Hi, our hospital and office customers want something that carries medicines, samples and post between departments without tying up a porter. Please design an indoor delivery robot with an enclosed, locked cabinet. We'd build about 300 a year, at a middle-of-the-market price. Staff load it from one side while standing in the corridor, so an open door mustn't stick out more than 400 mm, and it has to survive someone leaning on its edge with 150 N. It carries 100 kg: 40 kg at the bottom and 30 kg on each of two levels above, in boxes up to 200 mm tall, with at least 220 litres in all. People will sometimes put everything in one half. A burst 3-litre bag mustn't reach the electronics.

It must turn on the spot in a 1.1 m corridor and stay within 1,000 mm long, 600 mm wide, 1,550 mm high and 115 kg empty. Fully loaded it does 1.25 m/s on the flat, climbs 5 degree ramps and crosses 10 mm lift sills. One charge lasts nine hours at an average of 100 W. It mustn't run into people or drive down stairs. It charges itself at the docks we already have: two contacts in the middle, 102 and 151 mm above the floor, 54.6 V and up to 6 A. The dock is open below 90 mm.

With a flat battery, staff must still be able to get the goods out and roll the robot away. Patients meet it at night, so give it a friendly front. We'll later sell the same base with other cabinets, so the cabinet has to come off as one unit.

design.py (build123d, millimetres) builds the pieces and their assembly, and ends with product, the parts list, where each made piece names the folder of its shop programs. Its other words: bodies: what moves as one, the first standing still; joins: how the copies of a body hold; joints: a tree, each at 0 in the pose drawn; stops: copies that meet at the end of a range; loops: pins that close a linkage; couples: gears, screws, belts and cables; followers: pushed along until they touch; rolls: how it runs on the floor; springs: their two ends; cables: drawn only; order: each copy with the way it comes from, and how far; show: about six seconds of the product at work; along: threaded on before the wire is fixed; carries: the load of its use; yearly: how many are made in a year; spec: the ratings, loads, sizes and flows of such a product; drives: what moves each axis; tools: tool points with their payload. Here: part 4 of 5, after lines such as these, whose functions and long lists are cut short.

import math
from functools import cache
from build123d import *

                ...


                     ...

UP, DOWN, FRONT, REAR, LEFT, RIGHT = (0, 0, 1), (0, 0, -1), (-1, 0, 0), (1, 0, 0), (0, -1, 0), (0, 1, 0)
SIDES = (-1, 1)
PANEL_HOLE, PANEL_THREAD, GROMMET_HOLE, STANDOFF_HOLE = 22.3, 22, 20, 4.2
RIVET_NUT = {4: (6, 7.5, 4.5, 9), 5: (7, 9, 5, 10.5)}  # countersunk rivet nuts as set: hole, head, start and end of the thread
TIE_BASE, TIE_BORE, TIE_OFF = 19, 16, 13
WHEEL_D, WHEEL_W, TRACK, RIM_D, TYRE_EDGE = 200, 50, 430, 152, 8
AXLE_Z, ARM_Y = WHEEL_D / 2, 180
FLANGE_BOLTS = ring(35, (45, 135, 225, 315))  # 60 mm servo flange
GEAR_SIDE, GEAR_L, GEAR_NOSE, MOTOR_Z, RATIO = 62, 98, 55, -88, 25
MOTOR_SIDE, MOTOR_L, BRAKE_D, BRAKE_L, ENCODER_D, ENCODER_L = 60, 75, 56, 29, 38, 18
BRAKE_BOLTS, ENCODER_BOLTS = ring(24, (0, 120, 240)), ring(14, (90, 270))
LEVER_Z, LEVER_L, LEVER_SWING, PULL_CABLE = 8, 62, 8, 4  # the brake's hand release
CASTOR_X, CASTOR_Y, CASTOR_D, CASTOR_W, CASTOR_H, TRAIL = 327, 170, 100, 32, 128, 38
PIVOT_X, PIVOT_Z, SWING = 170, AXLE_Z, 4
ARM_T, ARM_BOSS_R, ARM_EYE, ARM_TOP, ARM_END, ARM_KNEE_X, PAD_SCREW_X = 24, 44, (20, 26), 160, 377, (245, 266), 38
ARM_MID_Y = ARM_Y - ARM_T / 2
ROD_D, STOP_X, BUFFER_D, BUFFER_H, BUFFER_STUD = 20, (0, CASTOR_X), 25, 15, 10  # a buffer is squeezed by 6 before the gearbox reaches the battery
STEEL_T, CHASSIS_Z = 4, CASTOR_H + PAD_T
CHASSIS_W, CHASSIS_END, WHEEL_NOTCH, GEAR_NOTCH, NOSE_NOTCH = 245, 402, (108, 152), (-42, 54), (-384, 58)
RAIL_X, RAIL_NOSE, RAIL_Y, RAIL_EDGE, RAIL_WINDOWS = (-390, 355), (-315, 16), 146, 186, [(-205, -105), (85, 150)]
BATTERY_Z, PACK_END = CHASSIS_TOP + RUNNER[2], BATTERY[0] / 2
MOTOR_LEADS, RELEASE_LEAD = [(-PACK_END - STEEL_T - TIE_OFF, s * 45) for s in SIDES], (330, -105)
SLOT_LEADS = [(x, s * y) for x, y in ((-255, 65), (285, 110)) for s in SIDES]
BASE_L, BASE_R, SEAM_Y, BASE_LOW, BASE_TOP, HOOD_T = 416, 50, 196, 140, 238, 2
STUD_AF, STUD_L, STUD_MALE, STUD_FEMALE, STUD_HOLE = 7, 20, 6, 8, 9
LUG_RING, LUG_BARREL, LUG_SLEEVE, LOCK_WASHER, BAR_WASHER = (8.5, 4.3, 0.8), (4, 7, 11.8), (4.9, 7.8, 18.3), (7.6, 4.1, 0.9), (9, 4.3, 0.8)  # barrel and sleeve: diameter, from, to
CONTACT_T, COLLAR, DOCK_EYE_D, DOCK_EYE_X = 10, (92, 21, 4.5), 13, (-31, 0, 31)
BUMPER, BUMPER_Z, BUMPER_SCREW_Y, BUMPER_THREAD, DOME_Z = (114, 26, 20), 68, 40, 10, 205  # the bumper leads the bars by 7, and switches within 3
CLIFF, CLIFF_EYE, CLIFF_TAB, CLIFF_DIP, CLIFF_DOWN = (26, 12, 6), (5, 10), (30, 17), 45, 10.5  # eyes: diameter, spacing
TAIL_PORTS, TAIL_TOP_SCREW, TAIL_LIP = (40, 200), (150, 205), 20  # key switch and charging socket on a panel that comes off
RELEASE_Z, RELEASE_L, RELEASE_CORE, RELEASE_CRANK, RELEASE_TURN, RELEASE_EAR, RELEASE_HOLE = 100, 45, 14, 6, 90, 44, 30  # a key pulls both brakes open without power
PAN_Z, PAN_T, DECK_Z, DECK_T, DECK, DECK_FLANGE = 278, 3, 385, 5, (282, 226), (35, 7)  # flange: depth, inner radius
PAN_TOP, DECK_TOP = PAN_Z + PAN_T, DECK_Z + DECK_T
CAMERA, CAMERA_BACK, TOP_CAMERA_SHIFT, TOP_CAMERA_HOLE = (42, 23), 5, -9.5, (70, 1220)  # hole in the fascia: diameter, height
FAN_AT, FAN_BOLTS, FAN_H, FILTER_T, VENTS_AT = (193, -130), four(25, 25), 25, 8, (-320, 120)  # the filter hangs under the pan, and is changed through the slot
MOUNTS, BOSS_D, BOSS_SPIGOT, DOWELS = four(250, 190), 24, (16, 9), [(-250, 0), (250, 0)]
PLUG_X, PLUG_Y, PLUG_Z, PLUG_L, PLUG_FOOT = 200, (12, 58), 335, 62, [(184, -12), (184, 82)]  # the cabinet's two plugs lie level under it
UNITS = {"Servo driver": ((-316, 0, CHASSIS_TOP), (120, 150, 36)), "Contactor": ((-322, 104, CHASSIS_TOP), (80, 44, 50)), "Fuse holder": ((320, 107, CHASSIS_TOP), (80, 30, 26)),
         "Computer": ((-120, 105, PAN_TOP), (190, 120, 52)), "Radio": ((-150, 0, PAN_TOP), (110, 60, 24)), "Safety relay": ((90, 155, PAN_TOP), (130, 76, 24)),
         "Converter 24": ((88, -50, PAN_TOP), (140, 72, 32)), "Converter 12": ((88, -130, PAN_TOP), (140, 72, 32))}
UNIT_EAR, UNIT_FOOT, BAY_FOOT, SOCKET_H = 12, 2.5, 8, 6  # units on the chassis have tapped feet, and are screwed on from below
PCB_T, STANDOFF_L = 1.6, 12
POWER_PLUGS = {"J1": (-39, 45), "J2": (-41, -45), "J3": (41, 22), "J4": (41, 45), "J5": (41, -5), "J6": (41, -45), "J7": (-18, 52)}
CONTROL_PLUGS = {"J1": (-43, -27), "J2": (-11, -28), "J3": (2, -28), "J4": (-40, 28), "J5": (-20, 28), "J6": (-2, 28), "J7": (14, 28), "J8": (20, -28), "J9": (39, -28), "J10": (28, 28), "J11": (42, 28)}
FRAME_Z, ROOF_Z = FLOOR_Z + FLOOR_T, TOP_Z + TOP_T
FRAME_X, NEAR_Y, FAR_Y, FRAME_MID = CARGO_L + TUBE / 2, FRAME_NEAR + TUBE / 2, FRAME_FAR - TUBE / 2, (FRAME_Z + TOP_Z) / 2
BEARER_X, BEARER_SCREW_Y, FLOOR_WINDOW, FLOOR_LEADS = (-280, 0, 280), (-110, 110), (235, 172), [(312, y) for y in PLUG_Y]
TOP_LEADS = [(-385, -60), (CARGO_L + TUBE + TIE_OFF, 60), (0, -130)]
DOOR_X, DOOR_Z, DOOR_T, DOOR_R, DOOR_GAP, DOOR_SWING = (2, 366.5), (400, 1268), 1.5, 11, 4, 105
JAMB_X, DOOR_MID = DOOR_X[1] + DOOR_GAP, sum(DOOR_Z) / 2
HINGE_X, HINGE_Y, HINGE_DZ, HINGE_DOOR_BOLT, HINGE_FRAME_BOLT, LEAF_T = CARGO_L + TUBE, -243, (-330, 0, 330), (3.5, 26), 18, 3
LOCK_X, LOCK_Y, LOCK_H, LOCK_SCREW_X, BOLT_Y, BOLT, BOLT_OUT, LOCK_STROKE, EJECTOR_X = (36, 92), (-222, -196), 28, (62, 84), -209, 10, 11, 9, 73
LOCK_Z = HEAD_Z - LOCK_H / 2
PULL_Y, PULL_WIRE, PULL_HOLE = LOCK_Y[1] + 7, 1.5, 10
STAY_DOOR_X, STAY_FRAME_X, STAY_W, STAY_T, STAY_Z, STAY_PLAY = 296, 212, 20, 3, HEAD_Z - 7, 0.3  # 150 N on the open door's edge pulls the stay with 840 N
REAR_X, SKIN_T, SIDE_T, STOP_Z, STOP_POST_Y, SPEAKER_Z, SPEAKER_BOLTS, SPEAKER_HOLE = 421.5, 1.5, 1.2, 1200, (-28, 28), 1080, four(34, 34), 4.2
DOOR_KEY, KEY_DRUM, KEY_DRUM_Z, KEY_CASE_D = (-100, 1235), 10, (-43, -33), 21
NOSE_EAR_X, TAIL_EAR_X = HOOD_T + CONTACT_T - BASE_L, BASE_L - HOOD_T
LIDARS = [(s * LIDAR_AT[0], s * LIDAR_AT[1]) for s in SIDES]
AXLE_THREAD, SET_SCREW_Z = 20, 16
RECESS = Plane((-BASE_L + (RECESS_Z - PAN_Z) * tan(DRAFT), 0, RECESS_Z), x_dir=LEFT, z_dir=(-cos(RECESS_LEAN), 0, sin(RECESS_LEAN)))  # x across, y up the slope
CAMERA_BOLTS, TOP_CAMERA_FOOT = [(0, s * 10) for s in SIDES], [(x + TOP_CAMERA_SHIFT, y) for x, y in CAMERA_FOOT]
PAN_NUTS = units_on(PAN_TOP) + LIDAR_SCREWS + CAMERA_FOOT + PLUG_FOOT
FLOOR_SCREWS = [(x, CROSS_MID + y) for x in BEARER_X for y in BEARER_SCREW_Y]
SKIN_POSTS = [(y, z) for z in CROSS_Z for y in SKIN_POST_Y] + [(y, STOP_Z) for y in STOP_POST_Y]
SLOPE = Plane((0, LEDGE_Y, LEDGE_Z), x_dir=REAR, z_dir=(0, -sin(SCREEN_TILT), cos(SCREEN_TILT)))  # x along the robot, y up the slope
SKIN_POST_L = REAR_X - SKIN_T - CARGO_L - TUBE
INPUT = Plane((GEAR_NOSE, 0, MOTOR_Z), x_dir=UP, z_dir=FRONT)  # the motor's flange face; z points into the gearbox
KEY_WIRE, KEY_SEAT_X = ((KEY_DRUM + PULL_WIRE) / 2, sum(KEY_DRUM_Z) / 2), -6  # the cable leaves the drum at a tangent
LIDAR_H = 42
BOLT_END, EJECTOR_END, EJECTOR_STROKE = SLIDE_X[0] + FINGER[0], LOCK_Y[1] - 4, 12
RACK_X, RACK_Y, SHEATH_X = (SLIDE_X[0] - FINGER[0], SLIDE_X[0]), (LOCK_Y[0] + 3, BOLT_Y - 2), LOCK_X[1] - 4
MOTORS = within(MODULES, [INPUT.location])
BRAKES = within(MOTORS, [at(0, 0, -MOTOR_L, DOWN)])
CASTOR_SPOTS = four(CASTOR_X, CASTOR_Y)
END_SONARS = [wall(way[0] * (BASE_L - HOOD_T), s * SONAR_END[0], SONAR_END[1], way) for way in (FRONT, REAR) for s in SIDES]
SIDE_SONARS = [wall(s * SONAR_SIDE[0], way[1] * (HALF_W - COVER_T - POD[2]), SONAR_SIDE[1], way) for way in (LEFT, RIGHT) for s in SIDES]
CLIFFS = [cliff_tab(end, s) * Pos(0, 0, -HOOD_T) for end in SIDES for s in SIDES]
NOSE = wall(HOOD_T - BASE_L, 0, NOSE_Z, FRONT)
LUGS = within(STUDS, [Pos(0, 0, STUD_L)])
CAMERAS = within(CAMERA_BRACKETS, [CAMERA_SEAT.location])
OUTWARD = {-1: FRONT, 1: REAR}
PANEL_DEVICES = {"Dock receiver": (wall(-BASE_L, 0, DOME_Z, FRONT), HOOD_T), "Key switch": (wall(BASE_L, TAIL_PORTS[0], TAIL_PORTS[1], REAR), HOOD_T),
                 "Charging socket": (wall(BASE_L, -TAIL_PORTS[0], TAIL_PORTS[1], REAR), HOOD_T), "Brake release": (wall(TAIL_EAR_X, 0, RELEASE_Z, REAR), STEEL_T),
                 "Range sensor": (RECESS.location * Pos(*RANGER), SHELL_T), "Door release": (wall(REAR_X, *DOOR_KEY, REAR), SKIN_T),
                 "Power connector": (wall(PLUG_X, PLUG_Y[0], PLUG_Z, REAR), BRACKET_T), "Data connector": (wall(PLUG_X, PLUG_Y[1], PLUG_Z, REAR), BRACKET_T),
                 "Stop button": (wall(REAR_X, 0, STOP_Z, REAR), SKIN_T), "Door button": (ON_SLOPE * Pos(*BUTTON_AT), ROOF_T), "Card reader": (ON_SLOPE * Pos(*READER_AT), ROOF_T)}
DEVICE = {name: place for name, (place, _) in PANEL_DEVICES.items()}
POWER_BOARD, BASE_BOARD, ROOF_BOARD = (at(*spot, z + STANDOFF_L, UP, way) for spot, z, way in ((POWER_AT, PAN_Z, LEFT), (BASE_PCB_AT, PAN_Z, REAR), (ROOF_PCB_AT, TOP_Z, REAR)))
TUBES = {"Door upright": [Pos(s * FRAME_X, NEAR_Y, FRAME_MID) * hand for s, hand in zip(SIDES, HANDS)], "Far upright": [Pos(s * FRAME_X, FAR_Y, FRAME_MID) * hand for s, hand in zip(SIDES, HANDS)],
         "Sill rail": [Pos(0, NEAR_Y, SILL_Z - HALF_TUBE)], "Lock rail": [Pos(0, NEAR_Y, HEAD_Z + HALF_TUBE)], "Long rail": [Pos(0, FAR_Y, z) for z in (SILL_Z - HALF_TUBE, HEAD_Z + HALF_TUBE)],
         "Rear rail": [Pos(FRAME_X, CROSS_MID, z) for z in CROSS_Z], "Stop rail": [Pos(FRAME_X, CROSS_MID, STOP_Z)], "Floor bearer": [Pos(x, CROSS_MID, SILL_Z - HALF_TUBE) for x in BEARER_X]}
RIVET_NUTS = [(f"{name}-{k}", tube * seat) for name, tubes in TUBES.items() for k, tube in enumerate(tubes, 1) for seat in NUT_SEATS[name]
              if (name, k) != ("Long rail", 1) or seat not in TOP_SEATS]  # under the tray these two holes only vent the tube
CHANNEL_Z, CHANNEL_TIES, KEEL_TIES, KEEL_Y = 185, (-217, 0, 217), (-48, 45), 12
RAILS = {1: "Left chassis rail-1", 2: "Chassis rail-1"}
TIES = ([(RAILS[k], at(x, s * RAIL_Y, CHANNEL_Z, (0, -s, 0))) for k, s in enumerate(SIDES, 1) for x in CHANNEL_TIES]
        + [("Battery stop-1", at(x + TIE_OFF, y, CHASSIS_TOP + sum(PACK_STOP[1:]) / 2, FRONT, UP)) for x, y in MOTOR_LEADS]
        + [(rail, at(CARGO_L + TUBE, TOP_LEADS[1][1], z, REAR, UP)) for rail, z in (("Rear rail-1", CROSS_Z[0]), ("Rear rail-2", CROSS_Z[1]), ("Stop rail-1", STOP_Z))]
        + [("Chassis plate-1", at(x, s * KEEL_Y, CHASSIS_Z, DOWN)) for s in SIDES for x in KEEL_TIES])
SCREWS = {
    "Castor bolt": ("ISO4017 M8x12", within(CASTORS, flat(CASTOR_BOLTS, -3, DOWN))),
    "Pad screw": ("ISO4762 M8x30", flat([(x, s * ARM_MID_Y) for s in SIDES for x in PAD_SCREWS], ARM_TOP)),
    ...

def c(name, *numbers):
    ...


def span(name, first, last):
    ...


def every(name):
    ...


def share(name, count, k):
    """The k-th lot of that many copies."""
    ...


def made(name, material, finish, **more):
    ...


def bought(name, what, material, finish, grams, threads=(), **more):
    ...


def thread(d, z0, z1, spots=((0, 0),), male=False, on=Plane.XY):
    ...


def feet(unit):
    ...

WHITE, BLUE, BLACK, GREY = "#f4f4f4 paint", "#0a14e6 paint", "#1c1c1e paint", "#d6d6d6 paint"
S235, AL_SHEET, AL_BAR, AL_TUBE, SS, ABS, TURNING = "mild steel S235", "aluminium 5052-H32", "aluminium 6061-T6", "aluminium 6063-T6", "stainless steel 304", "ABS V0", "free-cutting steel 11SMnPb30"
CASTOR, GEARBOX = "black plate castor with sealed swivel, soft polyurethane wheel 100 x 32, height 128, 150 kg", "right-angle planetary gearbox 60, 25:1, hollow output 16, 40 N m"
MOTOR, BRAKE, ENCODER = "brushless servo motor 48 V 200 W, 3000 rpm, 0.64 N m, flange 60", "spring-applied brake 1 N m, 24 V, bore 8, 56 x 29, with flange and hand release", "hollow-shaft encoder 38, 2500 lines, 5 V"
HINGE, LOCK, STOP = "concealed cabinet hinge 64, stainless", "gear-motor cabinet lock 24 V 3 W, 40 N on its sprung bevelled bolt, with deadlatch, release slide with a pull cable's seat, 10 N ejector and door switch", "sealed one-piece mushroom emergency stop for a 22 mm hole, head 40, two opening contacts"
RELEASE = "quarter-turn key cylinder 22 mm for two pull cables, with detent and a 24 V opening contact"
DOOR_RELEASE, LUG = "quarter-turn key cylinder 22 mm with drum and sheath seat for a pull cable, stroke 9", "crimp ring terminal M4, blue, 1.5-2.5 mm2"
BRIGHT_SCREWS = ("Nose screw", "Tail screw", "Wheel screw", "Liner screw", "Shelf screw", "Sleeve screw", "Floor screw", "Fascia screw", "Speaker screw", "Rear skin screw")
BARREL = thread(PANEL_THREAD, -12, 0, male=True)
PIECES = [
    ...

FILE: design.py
    made("Floor plate", AL_SHEET, BLACK), *[made(name, AL_TUBE, BLACK) for name in (*TUBES, "Front rail")], made("Rail sleeve", AL_TUBE, "aluminium"), made("Floor tray", AL_SHEET, "aluminium"),
    made("Front liner", SS, "stainless steel"), made("Rear liner", SS, "stainless steel"), made("Back liner", SS, "stainless steel"), made("Shelf", AL_SHEET, "aluminium"), made("Shelf rib", AL_SHEET, "aluminium"),
    made("Door skin", AL_SHEET, GREY), made("Front door pan", AL_SHEET, GREY), made("Rear door pan", AL_SHEET, GREY), made("Strike", SS, "stainless steel"),
    made("Door doubler", AL_BAR, GREY), made("Stay bracket", SS, "stainless steel"), made("Door stay", SS, "stainless steel"), made("Stay pivot", "steel C45", "zinc steel"), made("Stay guide", "steel C45", "zinc steel"),
    made("Fascia", ABS, WHITE), made("Low fascia post", ABS, "white plastic"), made("Middle fascia post", ABS, "white plastic"), made("Top fascia post", ABS, "white plastic"),
    made("Face panel", "acrylic", "#050505 plastic"), made("Eye lens", "resin", "white plastic"), made("Lower band", "acrylic", "#0a14e6 plastic"), made("Corner strip", "acrylic", "#0a14e6 plastic"),
    made("Rear skin", AL_SHEET, WHITE), made("Side skin", AL_SHEET, WHITE), made("Top plate", AL_SHEET, WHITE), made("Roof", ABS, WHITE), made("Roof trim", ABS, BLUE), made("Roof post", ABS, "white plastic"),
    made("Power board", "FR4", "green"), made("Control board", "FR4", "green"), made("Eye board", "FR4", "green"),
    made("Contact guard", AL_SHEET, WHITE), made("Tray end", AL_SHEET, "aluminium"), made("Stay spring", SS, "stainless steel"),
    bought("Castor plate", CASTOR, "zinc steel", BLACK, 295), bought("Castor fork", CASTOR, "zinc steel", BLACK, 304), bought("Castor wheel", CASTOR, "rubber", "black rubber", 198),
    bought("Gearbox", GEARBOX, "aluminium", "dark grey paint", 1150, thread(5, -ARM_T, -ARM_T - 11, FLANGE_BOLTS) + thread(5, 0, 11, FLANGE_BOLTS, on=INPUT)),
    bought("Gearbox output", GEARBOX, "steel", "steel", 400), bought("Gearbox input", GEARBOX, "steel", "steel", 90, thread(4, -12, -7, [(0, SET_SCREW_Z)], on=Plane.YZ)),
    bought("Motor", MOTOR, "aluminium", "black paint", 750, thread(3, -MOTOR_L, 9 - MOTOR_L, BRAKE_BOLTS)), bought("Motor rotor", MOTOR, "steel", "steel", 300),
    bought("Brake", BRAKE, "steel", "zinc steel", 330, thread(3, BRAKE_L, BRAKE_L - 9, ENCODER_BOLTS)), bought("Brake disc", BRAKE, "steel", "blackened steel", 25), bought("Brake lever", BRAKE, "steel", "zinc steel", 30),
    bought("Encoder", ENCODER, "plastic", "black plastic", 30), bought("Encoder disc", ENCODER, "aluminium", "aluminium", 6),
    bought("Pivot bush", "flanged plain bush 12 x 14 x 12, flange 20, plastic", "filled pa6 with solid lubricant", "dark grey plastic", 0.94),
    bought("Pin circlip", "shaft circlip DIN 471 12 x 1, groove 11.5 x 1.1", "spring steel", "blackened steel", 0.5, flexible=True),
    bought("Bearing circlip", "bore circlip DIN 472 47 x 1.75, groove 49.5 x 1.85", "spring steel", "blackened steel", 6.5, flexible=True),
    bought("Wheel key", "parallel key DIN6885 A 6 x 6 x 20, steel C45", "steel C45", "steel", 5.3), bought("Gearbox key", "parallel key DIN6885 A 5 x 5 x 25, steel C45", "steel C45", "steel", 4.7),
    bought("Wheel washer", "penny washer M8, 30 x 2, zinc steel", "mild steel", "zinc steel", 10),
    bought("Buffer", "cylindrical rubber bump stop 25 x 15, 55 Shore A, with one stud M6 x 10", "rubber", "black rubber", 18, thread(6, 0, BUFFER_STUD, male=True)),
    bought("Shelf sleeve", "aluminium round spacer M5 x 10, plain, outside 10", "aluminium", "aluminium", 1.5),
    bought("Sealing washer", "bonded sealing washer M5, 5.7 x 10 x 1, stainless and nitrile", "stainless steel", "stainless steel", 0.4),
    bought("Stay circlip", "shaft circlip DIN 471 8 x 0.8, groove 7.6 x 0.9", "spring steel", "blackened steel", 0.2, flexible=True),
    *[bought(name, f"blind rivet nut M{d}, countersunk head, sheet 1.5-4, steel", "zinc steel", "zinc steel", grams, thread(d, -RIVET_NUT[d][2], -RIVET_NUT[d][3])) for name, d, grams in (("Rivet nut", 5, 1.8), ("Lock rivet nut", 4, 1.2))],
    bought("Cable tie", "cable tie 4.8 x 200 on a self-adhesive mount 19 x 19, nylon", "pa6", "black plastic", 2),
    bought("Battery", "lithium iron phosphate battery pack 48 V 24 Ah with protection board, thermistor and a charge gauge on CAN", "plastic", "#2a4f9a plastic", 10000),
    bought("Servo driver", "dual servo driver 48 V, 2 x 15 A, CAN, 24 V logic, with brake outputs and safe torque off", "aluminium", "black anodised aluminium", 620, feet("Servo driver")),
    bought("Contactor", "DC contactor 48 V 50 A, 24 V coil", "plastic", "black plastic", 190, feet("Contactor")),
    bought("Fuse holder", "two-way fuse holder with a 30 A and a 10 A fuse, 58 V", "plastic", "black plastic", 55, feet("Fuse holder")),
    bought("Computer", "fanless industrial computer 12 V 30 W with two CAN ports, inertial unit and speaker output", "aluminium", "dark grey paint", 1200), bought("Radio", "Wi-Fi and 4G router 12 V 4 W", "aluminium", "grey paint", 170),
    bought("Safety relay", "two-channel safety relay 24 V with six input circuits", "plastic", "yellow plastic", 200),
    bought("Converter 24 V", "DC-DC converter 48 V to 24 V 100 W", "aluminium", "aluminium", 380), bought("Converter 12 V", "DC-DC converter 48 V to 12 V 100 W", "aluminium", "aluminium", 380),
    bought("Fan", "axial fan 60 x 60 x 25, 24 V 2 W, 38 m3/h", "pbt, glass-filled", "black plastic", 64), bought("Fan guard", "filter frame for a 60 mm fan, with snap-on grille and washable mat", "plastic", "black plastic", 14, thread(4, 0, FILTER_T, FAN_BOLTS)),
    bought("Lidar", "2D lidar 270 degrees, 25 m, with Ethernet and protective-field outputs, 12 V 3 W", "plastic", "black plastic", 170),
    bought("Cliff sensor", "self-adhesive time-of-flight cliff sensor 26 x 12 x 6, range 600, 24 V, RS-485", "plastic", "#8a8a8c plastic", 3),
    bought("Depth camera", "infrared stereo depth camera 42 x 42 x 23, 87 x 58 degrees, USB 5 V 2 W", "aluminium", "dark grey paint", 60, thread(3, 0, 6, CAMERA_BOLTS)),
    bought("Sonar", "twin ultrasonic sensor 40 kHz, 24 V, RS-485", "plastic", "#38383a plastic", 25), bought("Dock eyes", "infrared docking sensor with three eyes, 24 V, RS-485", "plastic", "#10281a plastic", 15),
    bought("Bumper", "safety edge switch 114 x 26 x 20, two channels, 24 V", "rubber", "black rubber", 60, thread(4, 0, BUMPER_THREAD, [(s * BUMPER_SCREW_Y, 0) for s in SIDES])),
    bought("Dock receiver", "infrared dome receiver 22 mm, 24 V, RS-485", "plastic", "white plastic", 12, BARREL), bought("Key switch", "key switch 22 mm, 60 V 10 A", "zinc", "chrome", 60, BARREL),
    bought("Charging socket", "round panel socket 22 mm, 2 poles, 60 V 10 A", "zinc", "chrome", 30, BARREL), bought("Range sensor", "time-of-flight range sensor 22 mm, 24 V, NPN output", "plastic", "black plastic", 12, BARREL),
    bought("Power connector", "round panel connector 22 mm with keyed straight plug, 8 poles, 10 A", "zinc", "chrome", 90, BARREL),
    bought("Data connector", "round panel connector 22 mm with keyed straight plug, 19 poles", "zinc", "chrome", 90, BARREL),
    bought("Stop button", STOP, "pa6", "yellow plastic", 42, BARREL), bought("Stop button head", STOP, "pa6", "red plastic", 14),
    bought("Door button", "push button 22 mm, raised, 24 V", "plastic", "black plastic", 15, BARREL), bought("Card reader", "RFID card reader 22 mm, 24 V, RS-485", "plastic", "black plastic", 12, BARREL),
    bought("Brake release", RELEASE, "zinc", "chrome", 65, BARREL), bought("Release core", RELEASE, "brass", "nickel", 45),
    bought("Door release", DOOR_RELEASE, "zinc", "chrome", 65, BARREL), bought("Door release core", DOOR_RELEASE, "brass", "nickel", 45),
    bought("Liner grommet", "push-in rubber grommet with a tapered lip, hole 10, bore 5, 1 mm panel", "rubber", "black rubber", 0.65, flexible=True), bought("Panel nut", "panel nut M22 x 1", "brass", "nickel", 5, thread(PANEL_THREAD, 0, -4)),
    bought("Speaker", "boxed speaker 82 mm, 4 ohm 5 W", "plastic", "black plastic", 180, thread(4, 0, -9, SPEAKER_BOLTS)),
    bought("Screen", "touch screen 10.1 inch with Ethernet, cover glass and foam tape, 12 V 6 W", "glass", "#0a0a0a plastic", 560),
    bought("Hinge frame leaf", HINGE, "stainless steel", "stainless steel", 55), bought("Hinge door leaf", HINGE, "stainless steel", "stainless steel", 40),
    bought("Lock", LOCK, "steel", "zinc steel", 130), bought("Lock bolt", LOCK, "steel", "zinc steel", 21), bought("Lock rack", LOCK, "steel", "zinc steel", 1), bought("Lock ejector", LOCK, "steel", "zinc steel", 6),
    *[bought(name, "self-adhesive soft polyurethane foam gasket 5 x 4.5, with a watertight skin, 4 kPa", "foam", "black rubber", grams) for name, grams in (("Door gasket", 8), ("Sill seal", 2))],
    bought("Meeting seal", "self-adhesive pile dust strip 19.5 x 9", "felt", "black rubber", 15),
    bought("Tray seal", "self-adhesive closed-cell EPDM foam strip 10 x 1.5", "foam", "black rubber", 4), bought("Sill flap", "EPDM strip 23 x 1, self-adhesive on half its width", "rubber", "black rubber", 19),
    bought("Contact stud", "male-female hexagon standoff M4 x 20 + 6, 7 across flats, brass", "brass", "brass", 7, thread(4, 0, -STUD_MALE, male=True) + thread(4, STUD_L, STUD_L - STUD_FEMALE)),
    bought("Ring terminal", LUG, "copper, tinned", "tin", 0.74), bought("Terminal sleeve", LUG, "pvc", "blue plastic", 0.09),
    bought("Terminal washer", "spring lock washer M4, DIN 127 B, 4.1 x 7.6 x 0.9", "zinc steel", "zinc steel", 0.19),
    bought("Trim tape", "double-sided acrylic bonding tape 38 x 0.38", "acrylic", "white plastic", 4),
    bought("Skin standoff", "male-female hexagon standoff M5 x 60 + 10, 8 across flats, steel", "zinc steel", "zinc steel", 25, thread(5, 0, -10, male=True) + thread(5, SKIN_POST_L, SKIN_POST_L - 12)),
    *[bought(name, f"push-in rubber grommet with a tapered lip, hole 20, bore 15, {t} mm panel", "rubber", "black rubber", 2.2, flexible=True) for name, t in (("Chassis grommet", STEEL_T), ("Pan grommet", PAN_T), ("Sheet grommet", HOOD_T))],
    {name: {"bought": what} for name, what in (("Bearing outer ring", "BEARING 6204"), ("Bearing inner ring", "BEARING 6204"), ("Stay washer", "NYLON M10"), ("Bar washer", "ISO7089 M4"), ("Dowel", "ISO2338 8x20"),
                                               ("Board standoff", "STANDOFF M3x12"), ("Clinch nut", "CLINCH M4"), ("Pan nut", "CLINCH M4"), ("Top nut", "CLINCH M4"), ("Nose nut", "CLINCH M5"), ("Insert", "INSERT M5x10"))},
    {name: {"bought": what, **({"finish": "stainless steel"} if name in BRIGHT_SCREWS else {})} for name, (what, _) in SCREWS.items() if "SECURITY" not in what},
    bought("Side skin screw", "security screw M5 x 12, button head with a pin in its hexagon socket, stainless", "stainless steel", "stainless steel", 2.4, thread(5, 0, -12, male=True)),
]

DRIVES, DOORS = {1: "left", 2: "right"}, {1: "front", 2: "rear"}
DOOR_PAN = {1: "Front door pan-1", 2: "Rear door pan-1"}
FASCIA_POST_NAMES = [n for name in ("Low", "Middle", "Top") for n in c(f"{name} fascia post", 1, 2)]


def pair(k, *names):
    return [f"{name}-{k}" for name in names]


def join(how, base, *others):
    return [[other, base, how] for lot in others for other in lot]


BODIES = {"frame": ["Chassis plate-1"], "release core": c("Release core"), "door release core": c("Door release core")}
JOINTS = [{"name": "brake release", "type": "hinge", "on": "frame", "moves": "release core", "at": [TAIL_EAR_X, 0, RELEASE_Z], "axis": [-1, 0, 0], "range": [0, RELEASE_TURN], "holds_by": pair(1, "Release core", "Brake release")},
          {"name": "door release", "type": "hinge", "on": "frame", "moves": "door release core", "at": [REAR_X, *DOOR_KEY], "axis": [-1, 0, 0], "range": [0, RELEASE_TURN], "holds_by": "hand"}]
JOINS, COUPLES = [], [{"follows": "rear bolt", "drive": "door release", "ratio": LOCK_STROKE / RELEASE_TURN, "cable": True}]
for k, side in DRIVES.items():
    y = SIDES[k - 1]
    BODIES[f"{side} arm"] = (pair(k, "Swing arm", "Pivot tube", "Bearing housing", "Bearing circlip", "Gearbox", "Motor", "Brake", "Encoder", "Rocker pad") + share("Pivot bush", 2, k) + share("Bearing outer ring", 2, k)
                             + share("Housing screw", 4, k) + share("Motor screw", 4, k) + share("Brake screw", 3, k) + share("Encoder screw", 2, k)
                             + share("Pad screw", 2, k) + c("Castor plate", k + 2) + share("Castor bolt", 4, k + 2))
    BODIES[f"{side} wheel"] = pair(k, "Axle", "Wheel hub", "Tyre", "Bearing spacer", "Wheel spacer", "Gearbox key", "Wheel washer", "Wheel screw", "Gearbox output") + share("Wheel key", 2, k) + share("Bearing inner ring", 2, k)
    BODIES[f"{side} rotor"] = pair(k, "Motor rotor", "Gearbox input", "Input set screw", "Brake disc", "Encoder disc")
    BODIES[f"{side} brake lever"] = c("Brake lever", k)
    JOINTS += [{"name": f"{side} suspension", "type": "hinge", "on": "frame", "moves": f"{side} arm", "at": [PIVOT_X, y * ARM_MID_Y, PIVOT_Z], "axis": [0, -1, 0], "range": [-SWING, SWING]},
               {"name": f"{side} wheel", "type": "hinge", "on": f"{side} arm", "moves": f"{side} wheel", "at": [0, y * TRACK / 2, AXLE_Z], "axis": [0, -1, 0]},
               {"name": f"{side} rotor", "type": "hinge", "on": f"{side} arm", "moves": f"{side} rotor", "at": list(MOTORS[k - 1].position), "axis": [y, 0, 0]},
               {"name": f"{side} brake lever", "type": "hinge", "on": f"{side} arm", "moves": f"{side} brake lever", "at": list((BRAKES[k - 1] * Pos(0, 0, LEVER_Z)).position), "axis": [0, 0, y]}]
    COUPLES += [{"follows": f"{side} rotor", "drive": f"{side} wheel", "ratio": RATIO, "between": pair(k, "Gearbox input", "Gearbox output"), "unit": True},
                {"follows": f"{side} brake lever", "drive": "brake release", "ratio": LEVER_SWING / RELEASE_TURN, "cable": True}]
    JOINS += (join("press", f"Swing arm-{k}", c("Pivot tube", k)) + join("press", f"Pivot tube-{k}", share("Pivot bush", 2, k)) + join("press", f"Bearing housing-{k}", share("Bearing outer ring", 2, k))
              + join("press", f"Axle-{k}", share("Bearing inner ring", 2, k)) + join("overmould", f"Wheel hub-{k}", c("Tyre", k)))
    JOINS += join("press", f"Motor rotor-{k}", c("Encoder disc", k))
for k, ((x, y), carrier) in enumerate(zip(CASTOR_SPOTS, ("frame", "frame", "left arm", "right arm")), 1):
    BODIES[f"castor fork {k}"], BODIES[f"castor wheel {k}"] = c("Castor fork", k), c("Castor wheel", k)
    JOINTS += [{"name": f"castor swivel {k}", "type": "hinge", "on": carrier, "moves": f"castor fork {k}", "at": [x, y, CASTOR_H], "axis": [0, 0, 1]},
               {"name": f"castor roll {k}", "type": "hinge", "on": f"castor fork {k}", "moves": f"castor wheel {k}", "at": [x + TRAIL, y, CASTOR_D / 2], "axis": [0, -1, 0]}]
for k, door in DOORS.items():
    s = SIDES[k - 1]
    BODIES[f"{door} door"] = ([DOOR_PAN[k]] + pair(k, "Door skin", "Door doubler", "Meeting seal", "Strike", "Stay bracket", "Stay pivot", "Stay circlip") + share("Hinge door leaf", 3, k) + share("Clinch nut", 8, k)
                              + share("Door leaf screw", 6, k) + share("Strike screw", 2, k) + share("Stay screw", 2, k))
    BODIES[f"{door} stay"], BODIES[f"{door} bolt"], BODIES[f"{door} ejector"] = c("Door stay", k), c("Lock bolt", k), c("Lock ejector", k)
    BODIES[f"{door} rack"] = c("Lock rack", k)
    JOINTS += [{"name": f"{door} lock", "type": "slide", "on": "frame", "moves": f"{door} rack", "at": [s * RACK_X[1], BOLT_Y, LOCK_Z], "axis": [s, 0, 0], "range": [0, LOCK_STROKE]},
               {"name": f"{door} bolt", "type": "slide", "on": f"{door} rack", "moves": f"{door} bolt", "at": [s * LOCK_X[0], BOLT_Y, LOCK_Z], "axis": [s, 0, 0], "range": [0, LOCK_STROKE]},
               {"name": f"{door} door", "type": "hinge", "on": "frame", "moves": f"{door} door", "at": [s * HINGE_X, HINGE_Y, DOOR_MID], "axis": [0, 0, s], "range": [0, DOOR_SWING],
                "after": {f"{door} lock": LOCK_STROKE}, "holds_by": pair(k, "Lock bolt", "Strike")},
               {"name": f"{door} stay", "type": "hinge", "on": f"{door} door", "moves": f"{door} stay", "at": [s * STAY_DOOR_X, NEAR_Y, STAY_Z], "axis": [0, 0, s]},
               {"name": f"{door} ejector", "type": "slide", "on": "frame", "moves": f"{door} ejector", "at": [s * EJECTOR_X, LOCK_Y[0], LOCK_Z], "axis": [0, -1, 0], "range": [0, EJECTOR_STROKE]}]
    JOINS += join("weld", DOOR_PAN[k], pair(k, "Door skin", "Door doubler")) + join("press", DOOR_PAN[k], share("Clinch nut", 8, k)) + join("glue", DOOR_PAN[k], c("Meeting seal", k))
    JOINS += join("snap", f"Stay pivot-{k}", c("Stay circlip", k)) + join("snap", f"Stay guide-{k}", c("Stay circlip", k + 2))

# Chassis: MIG fillets; deck, cabinet frame and doors: TIG, dressed flush where sheet lies on them; shelf ribs: spot welds
JOINS += join("weld", "Chassis plate-1", RAILS.values(), *[c(name, 1, 2) for name in ("Pivot fork", "Castor pad", "Cross bearer", "Rail rib")]) + join("weld", "Deck-1", span("Deck boss", 1, len(MOUNTS)))
JOINS += join("weld", "Cross bearer-1", c("Castor pad", 1, 2)) + join("weld", "Cross bearer-2", c("Pivot fork", 1, 2)) + join("weld", "Floor tray-1", c("Tray end", 1, 2))
JOINS += join("glue", "Nose panel-1", c("Cliff sensor", 1, 2)) + join("glue", "Tail panel-1", c("Cliff sensor", 3, 4)) + join("glue", "Floor tray-1", c("Tray seal"), c("Sill seal"), c("Sill flap")) + join("glue", "Tray seal-1", c("Tray end", 1, 2))
JOINS += join("weld", "Floor plate-1", c("Door upright", 1, 2), c("Far upright", 1, 2), c("Sill rail"), c("Long rail"), c("Floor bearer", 1, 2, 3))
JOINS += join("weld", "Sill rail-1", c("Floor bearer", 1, 2, 3)) + join("weld", "Long rail-1", c("Floor bearer", 1, 2, 3))
END_RAILS = {1: c("Front rail", 1, 2, 3), 2: c("Rear rail", 1, 2, 3) + c("Stop rail")}
for k in (1, 2):
    JOINS += join("weld", f"Door upright-{k}", c("Sill rail"), c("Lock rail"), END_RAILS[k]) + join("weld", f"Far upright-{k}", c("Long rail", 1, 2), END_RAILS[k])
    JOINS += join("weld", f"Shelf-{k}", c("Shelf rib", k)) + join("glue", f"Side cover-{k}", share("Cover block", 4, k), share("Sonar pod", 2, k + 2))
    JOINS += join("weld", RAILS[k], share("Rail gusset", 2, k), c("Rail rib", k)) + join("glue", f"Door upright-{k}", c("Door gasket"))
JOINS += [[f"Rivet nut-{k}", tube, "crimp"] for k, (tube, _) in enumerate(RIVET_NUTS, 1)] + join("crimp", "Lock rail-1", span("Lock rivet nut", 1, 4))  # upset behind the wall
JOINS += [[f"Cable tie-{k}", seat, "glue"] for k, (seat, _) in enumerate(TIES, 1)]
JOINS += join("press", "Electronics pan-1", span("Pan nut", 1, len(PAN_NUTS))) + join("press", "Chassis plate-1", c("Nose nut", 1, 2)) + join("press", "Top plate-1", c("Top nut", 1, 2))
for k, sheet in enumerate(("Electronics pan-1", "Electronics pan-1", "Top plate-1"), 1):
    JOINS += join("press", sheet, share("Board standoff", 4, k))
for k, boss in enumerate(span("Cover block", 1, 8) + FASCIA_POST_NAMES + span("Roof post", 1, 4), 1):
    JOINS += join("press", boss, c("Insert", k))  # knurled and melted in
JOINS += (join("press", "Deck-1", c("Dowel", 1, 2)) + join("glue", "Contact block-1", c("Dock eyes")) + join("glue", "Upper shell-1", c("Camera window")) + join("glue", "Lock rail-1", c("Door gasket"))
          + join("glue", "Fascia-1", FASCIA_POST_NAMES, c("Face panel"), c("Lower band"), c("Corner strip", 1, 2)) + join("glue", "Face panel-1", c("Eye lens", 1, 2))
          + join("glue", "Side skin-1", c("Back liner")) + join("glue", "Roof-1", span("Roof post", 1, 4), c("Trim tape", 1, 2), c("Screen")) + join("glue", "Roof trim-1", c("Trim tape", 1, 2)))


def put(names, way=None, travel=None):
    return {"put": names, **({"from": [round(v, 4) for v in way], "travel": travel} if way else {})}


def group(name, steps, way=None, travel=None):
    return [{"group": name, "steps": steps}, put([f"@{name}"], way, travel)]


def back(way):
    return tuple(-v for v in way)


def panel_steps(name, way, travel=50, more=()):
    return [put(c(name) + list(more), way, travel), put(c("Panel nut", list(PANEL_DEVICES).index(name) + 1), back(way), travel)]


def castor_steps(k):
    bolts = share("Castor bolt", 4, k)
    return [put(pair(k, "Castor plate", "Castor fork", "Castor wheel"), DOWN, 30), *[{"put": bolts[n::2], "path": [[0, 0, -16], [0, -20 * s, 0], [0, 0, -130]]} for n, s in enumerate(SIDES)]]


def drive_steps(k):
    out = (LEFT, RIGHT)[k - 1]
    # The housing is warmed to 80 C, so that the axle with its bearings drops in; the tyre is moulded in place, not slid on
    inner, outer = ([f"Bearing inner ring-{n}", f"Bearing outer ring-{n}"] for n in (2 * k - 1, 2 * k))
    axle = [put(c("Axle", k)), put(inner, out, 70), put(c("Bearing spacer", k), out, 60), put(outer, out, 45)]
    hub = [put(c("Bearing housing", k)), *group(f"{DRIVES[k]} axle", axle, back(out), 80), put(c("Bearing circlip", k), back(out), 60), put(c("Gearbox key", k), REAR, 15)]
    module = [put(c("Swing arm", k)), put(c("Pivot tube", k), back(out), 30), put(c("Pivot bush", 2 * k - 1), out, 20), put(c("Pivot bush", 2 * k), back(out), 20),
              put(pair(k, "Gearbox", "Gearbox output", "Gearbox input"), back(out), 20), *group(f"{DRIVES[k]} bearing unit", hub, out, 70), put(share("Housing screw", 4, k), out, 45),
              put(pair(k, "Motor", "Motor rotor"), REAR, 40), put(share("Motor screw", 4, k), REAR, 90), put(c("Input set screw", k), back(out), 75),
              put(pair(k, "Brake", "Brake disc", "Brake lever"), REAR, 50), put(share("Brake screw", 3, k), REAR, 40),
              put(pair(k, "Encoder", "Encoder disc"), REAR, 20), put(share("Encoder screw", 2, k), REAR, 30), put(c("Wheel spacer", k), out, 30), put(c("Wheel key", 2 * k - 1), REAR, 12), put(c("Wheel key", 2 * k), FRONT, 12),
              *group(f"{DRIVES[k]} drive wheel", [put(c("Wheel hub", k)), put(c("Tyre", k), out, 55)], out, 55), put(c("Wheel washer", k), out, 15), put(c("Wheel screw", k), out, 25),
              put(c("Rocker pad", k), DOWN, 15), put(share("Pad screw", 2, k), UP, 35), *castor_steps(k + 2)]
    return [*group(f"{DRIVES[k]} drive", module, DOWN, 130), put(c("Pivot pin", k), out, 70), {"put": c("Pin circlip", k), "path": [[0, -4 * out[1], 0], [0, 0, -60]]}]


def sonar_steps(numbers, way):
    return [put(c("Sonar", *numbers), back(way), 25), put([(every("End sonar screw") + every("Side sonar screw"))[n - 1] for n in numbers], back(way), 25)]


def bar_steps(k):
    return group(f"bar {k}", [put(c("Charging bar", k)), put(c("Contact stud", k), REAR, 15)], FRONT, 30)


def cover_steps(k):
    out, sonars = (LEFT, RIGHT)[k - 1], (2 * k + 3, 2 * k + 4)
    blocks = [step for n in range(4 * k - 3, 4 * k + 1) for step in group(f"block {n}", [put(c("Cover block", n)), put(c("Insert", n), DOWN, 15)], back(out), 60)]
    return group(f"{DRIVES[k]} cover", [put(c("Side cover", k)), *blocks, put(c("Sonar pod", *sonars), back(out), 60), *sonar_steps(sonars, out)], out, 70)


def door_steps(k):
    out, nuts = OUTWARD[SIDES[k - 1]], share("Clinch nut", 8, k)
    hinges = [put(pair(n, "Hinge door leaf", "Hinge frame leaf"), out, 40) for n in range(3 * k - 2, 3 * k + 1)]
    door = [put([DOOR_PAN[k]]), put(nuts[:6], back(out), 10), put(nuts[6:] + c("Door doubler", k), LEFT, 25), put(c("Door skin", k), LEFT, 10), put(c("Meeting seal", k), back(out), 15), *hinges, put(share("Door leaf screw", 6, k), out, 30),
            put(pair(k, "Strike", "Stay bracket"), RIGHT, 20), put(share("Strike screw", 2, k) + share("Stay screw", 2, k), RIGHT, 50), put(c("Door stay", k), UP, 40), put(c("Stay pivot", k), UP, 50),
            put(c("Stay circlip", k), DOWN, 35)]
    guide = [put(c("Stay guide", k)), put(c("Stay spring", k), UP, 55), put(c("Stay washer", 3 * k), UP, 45)]
    return [*group(f"{DOORS[k]} leaf", door, LEFT, 70), put(share("Frame leaf screw", 6, k), out, 20), put(c("Stay washer", 3 * k - 2), RIGHT, 30), put(c("Stay washer", 3 * k - 1), RIGHT, 30),
            *group(f"{DOORS[k]} guide", guide, DOWN, 55), put(c("Stay circlip", k + 2), UP, 15),
            {"put": pair(k, "Lock", "Lock bolt", "Lock rack", "Lock ejector"), "path": [[8 * out[0], 0, 0], [0, 60, 0]]}, put(share("Lock screw", 2, k), DOWN, 45)]


def camera_steps(k, way):
    out = Plane(CAMERAS[k - 1]).z_dir
    return group(f"camera {k}", [put(c("Camera bracket", k)), put(c("Depth camera", k), out, 15), put(share("Camera screw", 2, k), back(out), 15)], way, 60)


def bonded_posts(names, first, way):
    return [step for n, name in enumerate(names, first) for step in group(f"post {n}", [put([name]), put(c("Insert", n), way, 15)], way, 60)]


CHASSIS_STEPS = [put(c("Chassis plate")), put(list(RAILS.values()), UP, 30), *[put(share("Rail gusset", 2, k) + c("Rail rib", k), way, 110) for k, way in ((1, LEFT), (2, RIGHT))],
                 put(c("Pivot fork", 1, 2) + c("Castor pad", 1, 2), DOWN, 30), put(c("Cross bearer", 1, 2), DOWN, 30)]
CAGE_STEPS = [put(c("Battery strap", 1)), put(c("Battery runner", 3, 4), DOWN, 60), put(c("Battery strap", 2), UP, 60), put(c("Guide screw", 1, 2), LEFT, 15), put(c("Guide screw", 3, 4), RIGHT, 15)]
NOSE_STEPS = [put(c("Nose panel")), put(c("Sonar pod", 1, 2), FRONT, 15), *sonar_steps((1, 2), FRONT), put(c("Cliff sensor", 1, 2), back(Plane(CLIFFS[0]).z_dir), 15),
              *group("charging block", [put(c("Contact block")), *bar_steps(1), *bar_steps(2), put(span("Bar washer", 1, 4), REAR, 15), put(every("Bar screw"), REAR, 30), put(c("Dock eyes"), REAR, 25),
                                        *[put(pair(k, "Ring terminal", "Terminal sleeve"), REAR, 15) for k in (1, 2)], put(c("Terminal washer", 1, 2), REAR, 15), put(every("Terminal screw"), REAR, 15)], REAR, 25),
              put(c("Bumper"), FRONT, 15), put(every("Bumper screw"), REAR, 25), *panel_steps("Dock receiver", FRONT)]
TAIL_STEPS = [put(c("Tail panel")), put(c("Sonar pod", 3, 4), REAR, 15), *sonar_steps((3, 4), REAR), put(c("Cliff sensor", 3, 4), back(Plane(CLIFFS[2]).z_dir), 15), *panel_steps("Key switch", REAR), *panel_steps("Charging socket", REAR)]
PAN_STEPS = [put(c("Electronics pan")), put(span("Board standoff", 1, 8) + span("Pan nut", 1, len(PAN_NUTS)), DOWN, 15), put(span("Pan grommet", 1, 4), UP, 15), put(c("Lidar", 1, 2), UP, 50),
             put(pair(1, "Computer", "Radio", "Safety relay", "Converter 24 V", "Converter 12 V", "Fan", "Control board", "Power board"), UP, 60), put(c("Fan guard"), DOWN, 15),
             *camera_steps(1, UP), *group("connectors", [put(c("Connector bracket")), *panel_steps("Power connector", REAR), *panel_steps("Data connector", REAR)], UP, 60),
             put(every("Pan screw") + every("Fan screw") + span("Board screw", 1, 8), UP, 80)]
DECK_STEPS = [put(c("Deck")), put(span("Deck boss", 1, len(MOUNTS)), UP, 15), put(c("Dowel", 1, 2), UP, 15)]
FRAME_STEPS = [put(c("Floor plate")), put(c("Sill rail") + c("Long rail"), UP, 30), put(c("Floor bearer", 1, 2, 3), UP, 30), put(c("Door upright", 1, 2) + c("Far upright", 1, 2), UP, 30),
               put(END_RAILS[1], FRONT, 40), put(END_RAILS[2], REAR, 40), put(c("Lock rail") + c("Long rail", 2), UP, 40), put(span("Lock rivet nut", 1, 4), DOWN, 15),
               *[put([f"Rivet nut-{k}" for k, (_, place) in enumerate(RIVET_NUTS, 1) if Plane(place).z_dir.dot(Vector(way)) > 0.5], way, 15) for way in (UP, FRONT, REAR, RIGHT)],
               put(span("Rail sleeve", 1, 6), REAR, 30), put(span("Cable tie", 9, 11), REAR, 15), put(c("Pan grommet", 5, 6), UP, 15)]
FACE_STEPS = [put(c("Face panel")), put(c("Eye lens", 1, 2), REAR, 15), put(c("Eye board", 1, 2), REAR, 15), put(every("Eye screw"), REAR, 15)]
FASCIA_STEPS = [put(c("Fascia")), *bonded_posts(FASCIA_POST_NAMES, 9, REAR), *group("face", FACE_STEPS, FRONT, 25), put(c("Lower band") + c("Corner strip", 1, 2), FRONT, 40)]
ROOF_STEPS = [put(c("Roof")), *bonded_posts(span("Roof post", 1, 4), 15, DOWN), put(c("Trim tape", 1, 2), UP, 20), put(c("Roof trim"), UP, 90), put(c("Screen"), SLOPE.z_dir, 40), *panel_steps("Door button", SLOPE.z_dir), *panel_steps("Card reader", SLOPE.z_dir)]
ORDER = [
    *group("chassis", CHASSIS_STEPS), put(c("Chassis grommet", 1, 2, 3), UP, 15), put(c("Nose nut", 1, 2), REAR, 8), *panel_steps("Brake release", REAR, 55, c("Release core")),
    put(c("Battery runner", 1, 2) + c("Battery stop", 1), UP, 100), put(every("Runner screw") + share("Battery stop screw", 2, 1), DOWN, 20),
    put(span("Cable tie", 1, 3), RIGHT, 15), put(span("Cable tie", 4, 6), LEFT, 15), put(c("Cable tie", 7, 8), FRONT, 15), put(span("Cable tie", 12, 15), DOWN, 15),
    put(span("Post", 1, 4), UP, 100), put(every("Post bolt"), DOWN, 30), put(pair(1, "Servo driver", "Contactor", "Fuse holder"), UP, 100), put(every("Bay screw"), DOWN, 15), *castor_steps(1), *castor_steps(2),
    put(c("Contact guard"), DOWN, 30), put(every("Guard screw"), DOWN, 20),
    put(span("Stop rod", 1, 4), DOWN, 100), put(every("Rod screw"), UP, 20), put(span("Buffer", 1, 4), DOWN, 60), *drive_steps(1), *drive_steps(2),
    *group("battery cage", CAGE_STEPS, UP, 140), put(every("Strap screw"), UP, 100),
    *group("hood", [put(c("Base hood")), put(span("Sheet grommet", 1, 4), UP, 15)], UP, 60), *group("nose", NOSE_STEPS, FRONT, 140), put(every("Hood screw"), UP, 15), put(every("Nose screw"), FRONT, 25),
    *cover_steps(1), *cover_steps(2), put(every("Cover screw"), DOWN, 20),
    *group("electronics", PAN_STEPS, UP, 50), put(span("Deck spacer", 1, 4), UP, 60), *group("deck", DECK_STEPS, UP, 30), put(every("Deck bolt"), UP, 140),
    *group("upper tier", [put(c("Upper shell")), put(c("Camera window"), RECESS.z_dir, 30), *panel_steps("Range sensor", RECESS.z_dir)], UP, 140), put(every("Shell screw"), UP, 15),
    *group("cabinet frame", FRAME_STEPS, UP, 30), put(every("Cabinet bolt"), UP, 30), put(c("Front liner") + c("Rear liner"), RIGHT, 480), put(every("Liner screw")[:4], REAR, 20), put(every("Liner screw")[4:], FRONT, 20),
    put(c("Liner grommet"), FRONT, 15),
    {"group": "tray", "steps": [put(c("Floor tray")), put(c("Tray end", 1), FRONT, 15), put(c("Tray end", 2), REAR, 15), put(c("Tray seal"), UP, 20), put(c("Sill flap"), LEFT, 15), put(c("Sill seal"), LEFT, 15)]},
    {"put": ["@tray"], "path": [[0, 0, 2], [0, -500, 0]]},
    put(span("Sealing washer", 1, len(FLOOR_SCREWS)), UP, 20), put(every("Floor screw"), UP, 20),
    *[step for k in (1, 2) for step in group(f"shelf {k}", [put(c("Shelf", k)), put(c("Shelf rib", k), DOWN, 30)], LEFT, 500)],
    *[{"put": names, "path": [[x, 0, 0], [0, 0, -40]]} for names, x in ((span("Shelf sleeve", 1, 4), -12), (every("Sleeve screw"), -30), (every("Shelf screw"), 20))],
    put(c("Door gasket"), LEFT, 15), *door_steps(1), *door_steps(2),
    *group("fascia", FASCIA_STEPS, FRONT, 70), put(every("Fascia screw")[:4], REAR, 45), put(every("Fascia screw")[4:], REAR, 45), put(span("Skin standoff", 1, len(SKIN_POSTS)), REAR, 15),
    *group("rear", [put(c("Rear skin")), put(c("Speaker"), FRONT, 60), put(every("Speaker screw"), REAR, 15), *panel_steps("Stop button", REAR, 60, c("Stop button head")),
                    *panel_steps("Door release", REAR, 60, c("Door release core"))], REAR, 70), put(every("Rear skin screw"), REAR, 15),
    *group("top", [put(c("Top plate")), put(share("Board standoff", 4, 3), DOWN, 15), put(span("Sheet grommet", 5, 7) + c("Top nut", 1, 2), UP, 15), put(c("Control board", 2), UP, 15),
                   put(share("Board screw", 4, 3), UP, 15), *camera_steps(2, DOWN), put(every("Top camera screw"), DOWN, 15)], UP, 90),
    put(every("Top screw"), UP, 15), *group("roof", ROOF_STEPS, UP, 30), put(every("Roof screw"), DOWN, 45),
    *group("far side", [put(c("Side skin")), put(c("Back liner"), LEFT, 10)], RIGHT, 15), put(every("Side skin screw"), RIGHT, 15),
    put(c("Battery"), REAR, 690), put(c("Battery stop", 2), REAR, 230), put(share("Battery stop screw", 2, 2), DOWN, 20), *group("tail", TAIL_STEPS, REAR, 60), put(every("Tail screw"), REAR, 15),
]

BAY_RUN, CHANNEL_Y, LOW_RUN, TIER_RUN, FLOOR_RUN, ROOF_RUN = 214, RAIL_Y - TIE_OFF, 344, 360, FRAME_Z + 19, ROOF_Z + 26


def cable(d, colour, points, bodies=("frame",), bend=None):
    """A cable through its corners, bent at four diameters' radius unless one is given; bodies: what its ends and corners lie on, the first name for all that have none."""
    spots, bodies = [Vector(p) for p in points], [bodies[0]] * (len(points) - len(bodies)) + list(bodies)
    ways = [(b - a).normalized() for a, b in zip(spots, spots[1:])]
    legs = [(b - a).length * (0.98 if k in (0, len(ways) - 1) else 0.49) for k, (a, b) in enumerate(zip(spots, spots[1:]))]
    stations = [(bodies[0], spots[0], ways[0])]
    for k, corner in enumerate(spots[1:-1]):
        cut = min((bend or 4 * d) * tan(ways[k].get_angle(ways[k + 1]) / 2), legs[k], legs[k + 1])
        stations += [(bodies[k + 1], corner - ways[k] * cut, ways[k]), (bodies[k + 1], corner + ways[k + 1] * cut, ways[k + 1])]
    stations.append((bodies[-1], spots[-1], ways[-1]))
    return {"d": d, "finish": f"{colour} rubber", "through": [[body, [round(v, 2) for v in p], [round(v, 3) for v in way]] for body, p, way in stations]}


def spot(place, x=0, y=0, z=0):
    return tuple((place * Pos(x, y, z)).position)


def port(unit, end, across=0):
    """A socket on a housed unit."""
    (x, y, z), (length, _, high) = UNITS[unit]
    return (x + end * (length / 2 - UNIT_EAR - 10), y + across, z + high + SOCKET_H)


def plug(board, name, across=0):
    x, y = (POWER_PLUGS if board is POWER_BOARD else CONTROL_PLUGS)[name]
    return spot(board, x, y + across, PCB_T)


def rise(start, z):
    return [start, (*start[:2], z)]


def drop(z, end):
    return rise(end, z)[::-1]


def arch(start, z, end, *via):
    return rise(start, z) + [(*p, z) for p in via] + drop(z, end)


def lane(hole, k, count, z0, z1):
    """The k-th of several ways side by side through a grommet."""
    (u, v), = ring(4.4, [360 * k / count])
    return [(hole[0] + u, hole[1] + v, z) for z in (z0, z1)]


def channel(side, k, count):
    """The k-th way of the bundle that is tied along a chassis rail, from tail to nose."""
    (u, v), = ring(4.4, [90 + 360 * k / count])
    return [(x, side * CHANNEL_Y + u, CHANNEL_Z + v) for x in (CHANNEL_TIES[-1] + 18, CHANNEL_TIES[0] - 18)]


def keel(side, k):
    """The k-th of a drive's three leads, tied under the chassis from nose to tail."""
    (u, v), = ring(4, [120 * k - 90])
    return [(x, side * (KEEL_Y + u), CHASSIS_Z - TIE_OFF + v) for x in (KEEL_TIES[0] - 20, KEEL_TIES[1] + 22)]


def riser(n, way, k, top):
    """From the n-th plug through the cabinet's floor, and up the k-th way of the bundle behind the rear skin."""
    (u, v), (x, y) = ring(4.4, [way])[0], FLOOR_LEADS[n]
    return [(PLUG_X + PLUG_L, y + v, PLUG_Z - u), (x + u, y + v, PLUG_Z - u), (x + u, y + v, FLOOR_RUN)] + lane(TOP_LEADS[1], k, 6, FLOOR_RUN, top)


def from_tail(side, k, z, end, *via):
    """Up the k-th way of a rear grommet, under the deck's flange and round its spacer."""
    return lane(REAR_SLOTS[side], k, 3, z, LOW_RUN) + [(*p, LOW_RUN) for p in ((235, 105 * side + 45), *via)] + drop(LOW_RUN, end)


def behind(place, x, y, deep, more=16):
    """A socket on the back of a unit, and the first corner of its lead."""
    return [spot(place, x, y, -deep), spot(place, x, y, -deep - more)]


def sonar_lead(place, end):
    return behind(place, 10 * end, 4, 16, 14)


def cliff_lead(place, end):
    return rise(spot(place, 7 * end, CLIFF[1] / 2, -CLIFF[2]), 198)


def bar_lead(k, y):
    x, _, z = start = spot(LUGS[k], LUG_BARREL[2], 0, LUG_BARREL[0] / 2)
    return [start, (x, y, z)]


def camera_lead(k):
    return [spot(CAMERAS[k], x, 0, 10) for x in (-CAMERA[0] / 2, -60)]


def connector_lead(name, x, y):
    return behind(DEVICE[name], x, y, 22, 26)[::-1]


# Rails
#   48 V, 30 A   battery, 30 A fuse, contactor, servo driver (2 x 15 A peak; a motor takes 11 A)
#   48 V, 10 A   battery, 10 A fuse, the power board's J1; behind the key switch on its J7 are only the two converters, so with the key off all is dead and the contactor open
#   54.6 V, 6 A  charging bars (J2, through a relay that the dock's own voltage closes) and charging socket (J5), each behind a fuse and a diode; both join J1 ahead of the key
#   24 V, 4 A    converter on the power board's J3: control boards, safety relay, contactor coil, the driver's logic and brakes, locks, eyes, fan, small sensors
#   12 V, 8 A    converter on the power board's J4: computer, radio, screen; lidars and cameras are fed by the computer
# Loads and inputs
#   motors, brakes, encoders      servo driver: a motor, a brake and an encoder lead to each swing arm
#   stop button, bumper, lidars'  safety relay, which drops the contactor and the driver's safe torque off, and the brakes close;
#   protective fields             it also trips while the brake release is turned, whose two pull cables open the brakes
#   lidars, cameras, radio        computer: a lead each; the upper camera, the screen's Ethernet and the speaker through the data connector
#   fan, drive enable             base control board, J6 and J7; it enables the safety relay only while both doors are shut and no charger is in the socket
#   range sensor, charging        base control board, J10; and J11 to the power board's J6: on the dock, plugged in, hold the charge
#   sonars, cliff and dock eyes   base control board, a chain each on J8 and J9
#   locks with door switches      roof control board, J4 and J5; eye boards, J6 and J7; card reader, J8; door button, J10
#   CAN 1                         computer, servo driver, the battery's gauge (charge, current, temperature)
#   CAN 2                         computer, base control board (in on J2, out on J3), data connector, roof control board (J2, terminated)
# Each lead has a socket of its own, and is drawn to its face without the plug on its end
FRONT_SLOTS, REAR_SLOTS = dict(zip(SIDES, SLOT_LEADS[:2])), dict(zip(SIDES, SLOT_LEADS[2:]))
PACK_X, PACK_Z, KEY_X = PACK_END + 8, BATTERY_Z + 48, BASE_L - 40
NOTCH_X, LIDAR_TOP = NOSE_NOTCH[0] - 5, PAN_TOP + LIDAR_H
SHEATH, PULL_BEND = [spot(DEVICE["Door release"], KEY_SEAT_X, *KEY_WIRE), (REAR_X + KEY_WIRE[1], PULL_Y, LOCK_Z), (SHEATH_X, PULL_Y, LOCK_Z)], 40  # the door release's cable makes one wide bend
CABLES = [
    cable(6, "red", [(PACK_X, 22, PACK_Z), (302, 22, PACK_Z)] + drop(PACK_Z, port("Fuse holder", -1))),
    cable(6, "red", rise(port("Fuse holder", 1, 6), 212) + [(285, CHANNEL_Y, 212)] + channel(1, 0, 1) + [(-266, CHANNEL_Y, 224)] + drop(224, port("Contactor", 1, 5))),
    cable(6, "red", arch(port("Contactor", -1), 222, port("Servo driver", -1, 60))),
    cable(6, "black", [(PACK_X, -22, PACK_Z), (270, -22, PACK_Z), (270, -CHANNEL_Y, CHANNEL_Z + 5)] + channel(-1, 0, 2) + [(-354, -CHANNEL_Y + 10, 208)] + drop(208, port("Servo driver", -1, -60))),
    cable(4, "grey", [(PACK_X, -8, PACK_Z - 8), (278, -8, PACK_Z - 8), (278, -CHANNEL_Y, CHANNEL_Z - 5)] + channel(-1, 1, 2) + [(-278, -CHANNEL_Y, 202)] + drop(202, port("Servo driver", 1, -68))),
    cable(4, "red", rise(port("Fuse holder", 1, -6), BAY_RUN - 10) + from_tail(1, 0, BAY_RUN - 10, plug(POWER_BOARD, "J1", 3.6))),
    cable(4, "black", [(PACK_X, 8, PACK_Z + 8), (283, 8, PACK_Z + 8)] + from_tail(1, 2, PACK_Z + 8, plug(POWER_BOARD, "J1", -3.6))),
    cable(5, "red", [(KEY_X, TAIL_PORTS[0], TAIL_PORTS[1]), (345, TAIL_PORTS[0], TAIL_PORTS[1])] + from_tail(1, 1, BAY_RUN, plug(POWER_BOARD, "J7"))),
    cable(6, "black", behind(DEVICE["Charging socket"], 0, 0, 24, 50) + from_tail(-1, 0, BAY_RUN - 6, plug(POWER_BOARD, "J5"))),
    cable(4, "red", bar_lead(1, -86) + [(-290, -86, 156), (-290, -86, BAY_RUN)] + lane(FRONT_SLOTS[-1], 1, 3, BAY_RUN, 350) + drop(350, plug(POWER_BOARD, "J2", 2.5))),
    cable(4, "black", bar_lead(0, -50) + [(NOTCH_X, -50, CHASSIS_Z - 5), (NOTCH_X, -50, 163), (NOTCH_X, -94, 163), (-296, -94, 163), (-296, -94, BAY_RUN + 4)]
          + lane(FRONT_SLOTS[-1], 0, 3, BAY_RUN + 4, 354) + drop(354, plug(POWER_BOARD, "J2", -2.5))),
    cable(3, "yellow", [spot(DEVICE["Brake release"], -9, 0, -30), (384, -45, RELEASE_Z), (372, -62, CHASSIS_Z - 16), (*RELEASE_LEAD, CHASSIS_Z - 16), (*RELEASE_LEAD, BAY_RUN - 20)]
          + from_tail(-1, 2, BAY_RUN - 10, port("Safety relay", 1, -26), (165, -45), (165, 110))),
    cable(5, "black", arch(plug(POWER_BOARD, "J3"), 345, port("Converter 24", 1))),
    cable(5, "black", arch(plug(POWER_BOARD, "J4"), 352, port("Converter 12", 1))),
    cable(4, "grey", arch(plug(POWER_BOARD, "J6"), 330, plug(BASE_BOARD, "J11"))),
    cable(4, "grey", rise(port("Computer", -1, -5), TIER_RUN) + lane(FRONT_SLOTS[1], 0, 5, TIER_RUN, 205) + drop(205, port("Servo driver", 1))),
    cable(4, "black", rise(port("Converter 24", -1, 10), TIER_RUN + 8) + lane(FRONT_SLOTS[1], 4, 5, TIER_RUN + 8, 210) + drop(210, port("Servo driver", -1, -20))),
    cable(4, "yellow", rise(port("Safety relay", -1, 8), TIER_RUN) + lane(FRONT_SLOTS[1], 3, 5, TIER_RUN, BAY_RUN) + drop(BAY_RUN, port("Servo driver", -1))),
    cable(4, "yellow", rise(port("Safety relay", -1, 18), TIER_RUN + 5) + lane(FRONT_SLOTS[1], 1, 5, TIER_RUN + 5, BAY_RUN + 2) + drop(BAY_RUN + 2, port("Contactor", 1, -13))),
    cable(4, "yellow", rise(port("Safety relay", -1, -2), TIER_RUN + 10) + lane(FRONT_SLOTS[1], 2, 5, TIER_RUN + 10, BAY_RUN + 5) + [(NOTCH_X, 50, BAY_RUN + 5), (NOTCH_X, 50, 85), (NOTCH_X + 4, 0, BUMPER_Z), (-BASE_L, 0, BUMPER_Z)]),
    cable(3, "grey", rise(plug(BASE_BOARD, "J8"), 335) + lane(FRONT_SLOTS[-1], 2, 3, 335, BAY_RUN + 8) + [(-345, -105, BAY_RUN + 8), (-345, -209, BAY_RUN)] + sonar_lead(SIDE_SONARS[0], -1)[::-1]),
    cable(3, "grey", sonar_lead(SIDE_SONARS[0], 1) + [(-240, -197, 208), (-385, -197, 198)] + cliff_lead(CLIFFS[0], 1)[::-1]),
    cable(3, "grey", cliff_lead(CLIFFS[0], -1) + [(-384, -150, 198)] + sonar_lead(END_SONARS[0], 1)[::-1]),
    cable(3, "grey", sonar_lead(END_SONARS[0], -1) + behind(DEVICE["Dock receiver"], 4, 0, 22, 16)[::-1]),
    cable(3, "grey", behind(DEVICE["Dock receiver"], -4, 0, 22, 7) + behind(NOSE, 20, 0, CONTACT_T + 8, 8)[::-1]),
    cable(3, "grey", behind(NOSE, -20, 0, CONTACT_T + 8, 8) + [(-388, 30, 160), (-384, 40, 181)] + sonar_lead(END_SONARS[1], 1)[::-1]),
    cable(3, "grey", sonar_lead(END_SONARS[1], -1) + [(-384, 150, 198)] + cliff_lead(CLIFFS[1], 1)[::-1]),
    cable(3, "grey", cliff_lead(CLIFFS[1], -1) + [(-370, 209, 198)] + sonar_lead(SIDE_SONARS[2], 1)[::-1]),
    cable(3, "grey", from_tail(-1, 1, BAY_RUN + 6, plug(BASE_BOARD, "J9"), (165, -90))[::-1] + [(368, -120, BAY_RUN + 6), (368, -209, BAY_RUN)] + sonar_lead(SIDE_SONARS[1], 1)[::-1]),
    cable(3, "grey", sonar_lead(SIDE_SONARS[1], -1) + [(240, -197, 208), (385, -197, 204)] + cliff_lead(CLIFFS[2], -1)[::-1]),
    cable(3, "grey", cliff_lead(CLIFFS[2], 1) + [(388, -145, 198)] + sonar_lead(END_SONARS[2], -1)[::-1]),
    cable(3, "grey", sonar_lead(END_SONARS[2], 1) + sonar_lead(END_SONARS[3], -1)[::-1]),
    cable(3, "grey", sonar_lead(END_SONARS[3], 1) + [(388, 145, 198)] + cliff_lead(CLIFFS[3], -1)[::-1]),
    cable(3, "grey", cliff_lead(CLIFFS[3], 1) + [(370, 209, 198)] + sonar_lead(SIDE_SONARS[3], -1)[::-1]),
    cable(4, "black", arch(port("Converter 24", -1, -20), 342, plug(BASE_BOARD, "J1"))),
    cable(4, "black", arch(port("Converter 24", -1), 347, port("Safety relay", 1, -14))),
    cable(5, "black", rise(port("Converter 24", -1, 20), 350) + connector_lead("Power connector", 0, 4)),
    cable(5, "black", rise(port("Converter 12", -1, -20), 356) + connector_lead("Power connector", 0, -4)),
    cable(5, "black", arch(port("Converter 12", -1, 20), TIER_RUN, port("Computer", 1, -40))),
    cable(3, "black", arch(port("Converter 12", -1), 335, port("Radio", 1))),
    cable(5, "blue", arch(port("Radio", -1), TIER_RUN, port("Computer", -1, -45))),
    cable(5, "blue", rise((LIDARS[0][0] + 8, LIDARS[0][1], LIDAR_TOP), LOW_RUN) + [(-245, -160, LOW_RUN), (-225, -60, TIER_RUN + 14)] + drop(TIER_RUN + 14, port("Computer", -1, -25))),
    cable(5, "blue", rise((LIDARS[1][0], LIDARS[1][1] + 8, LIDAR_TOP), LOW_RUN) + [(215, 206, LOW_RUN), (100, 190, TIER_RUN + 14)] + drop(TIER_RUN + 14, port("Computer", 1, 40))),
    cable(4, "yellow", rise((LIDARS[0][0], LIDARS[0][1] + 10, LIDAR_TOP), LOW_RUN - 4) + [(-235, -140, LOW_RUN - 4), (10, -20, LOW_RUN - 4)] + drop(LOW_RUN - 4, port("Safety relay", -1, -14))),
    cable(4, "yellow", arch((LIDARS[1][0], LIDARS[1][1] - 8, LIDAR_TOP), LOW_RUN - 4, port("Safety relay", 1, 24))),
    cable(4, "black", camera_lead(0) + [(-320, 150, LOW_RUN), (-255, 150, LOW_RUN), (-228, 140, TIER_RUN)] + drop(TIER_RUN, port("Computer", -1, 20))),
    cable(4, "grey", arch(plug(BASE_BOARD, "J2"), TIER_RUN - 5, port("Computer", 1, -20))),
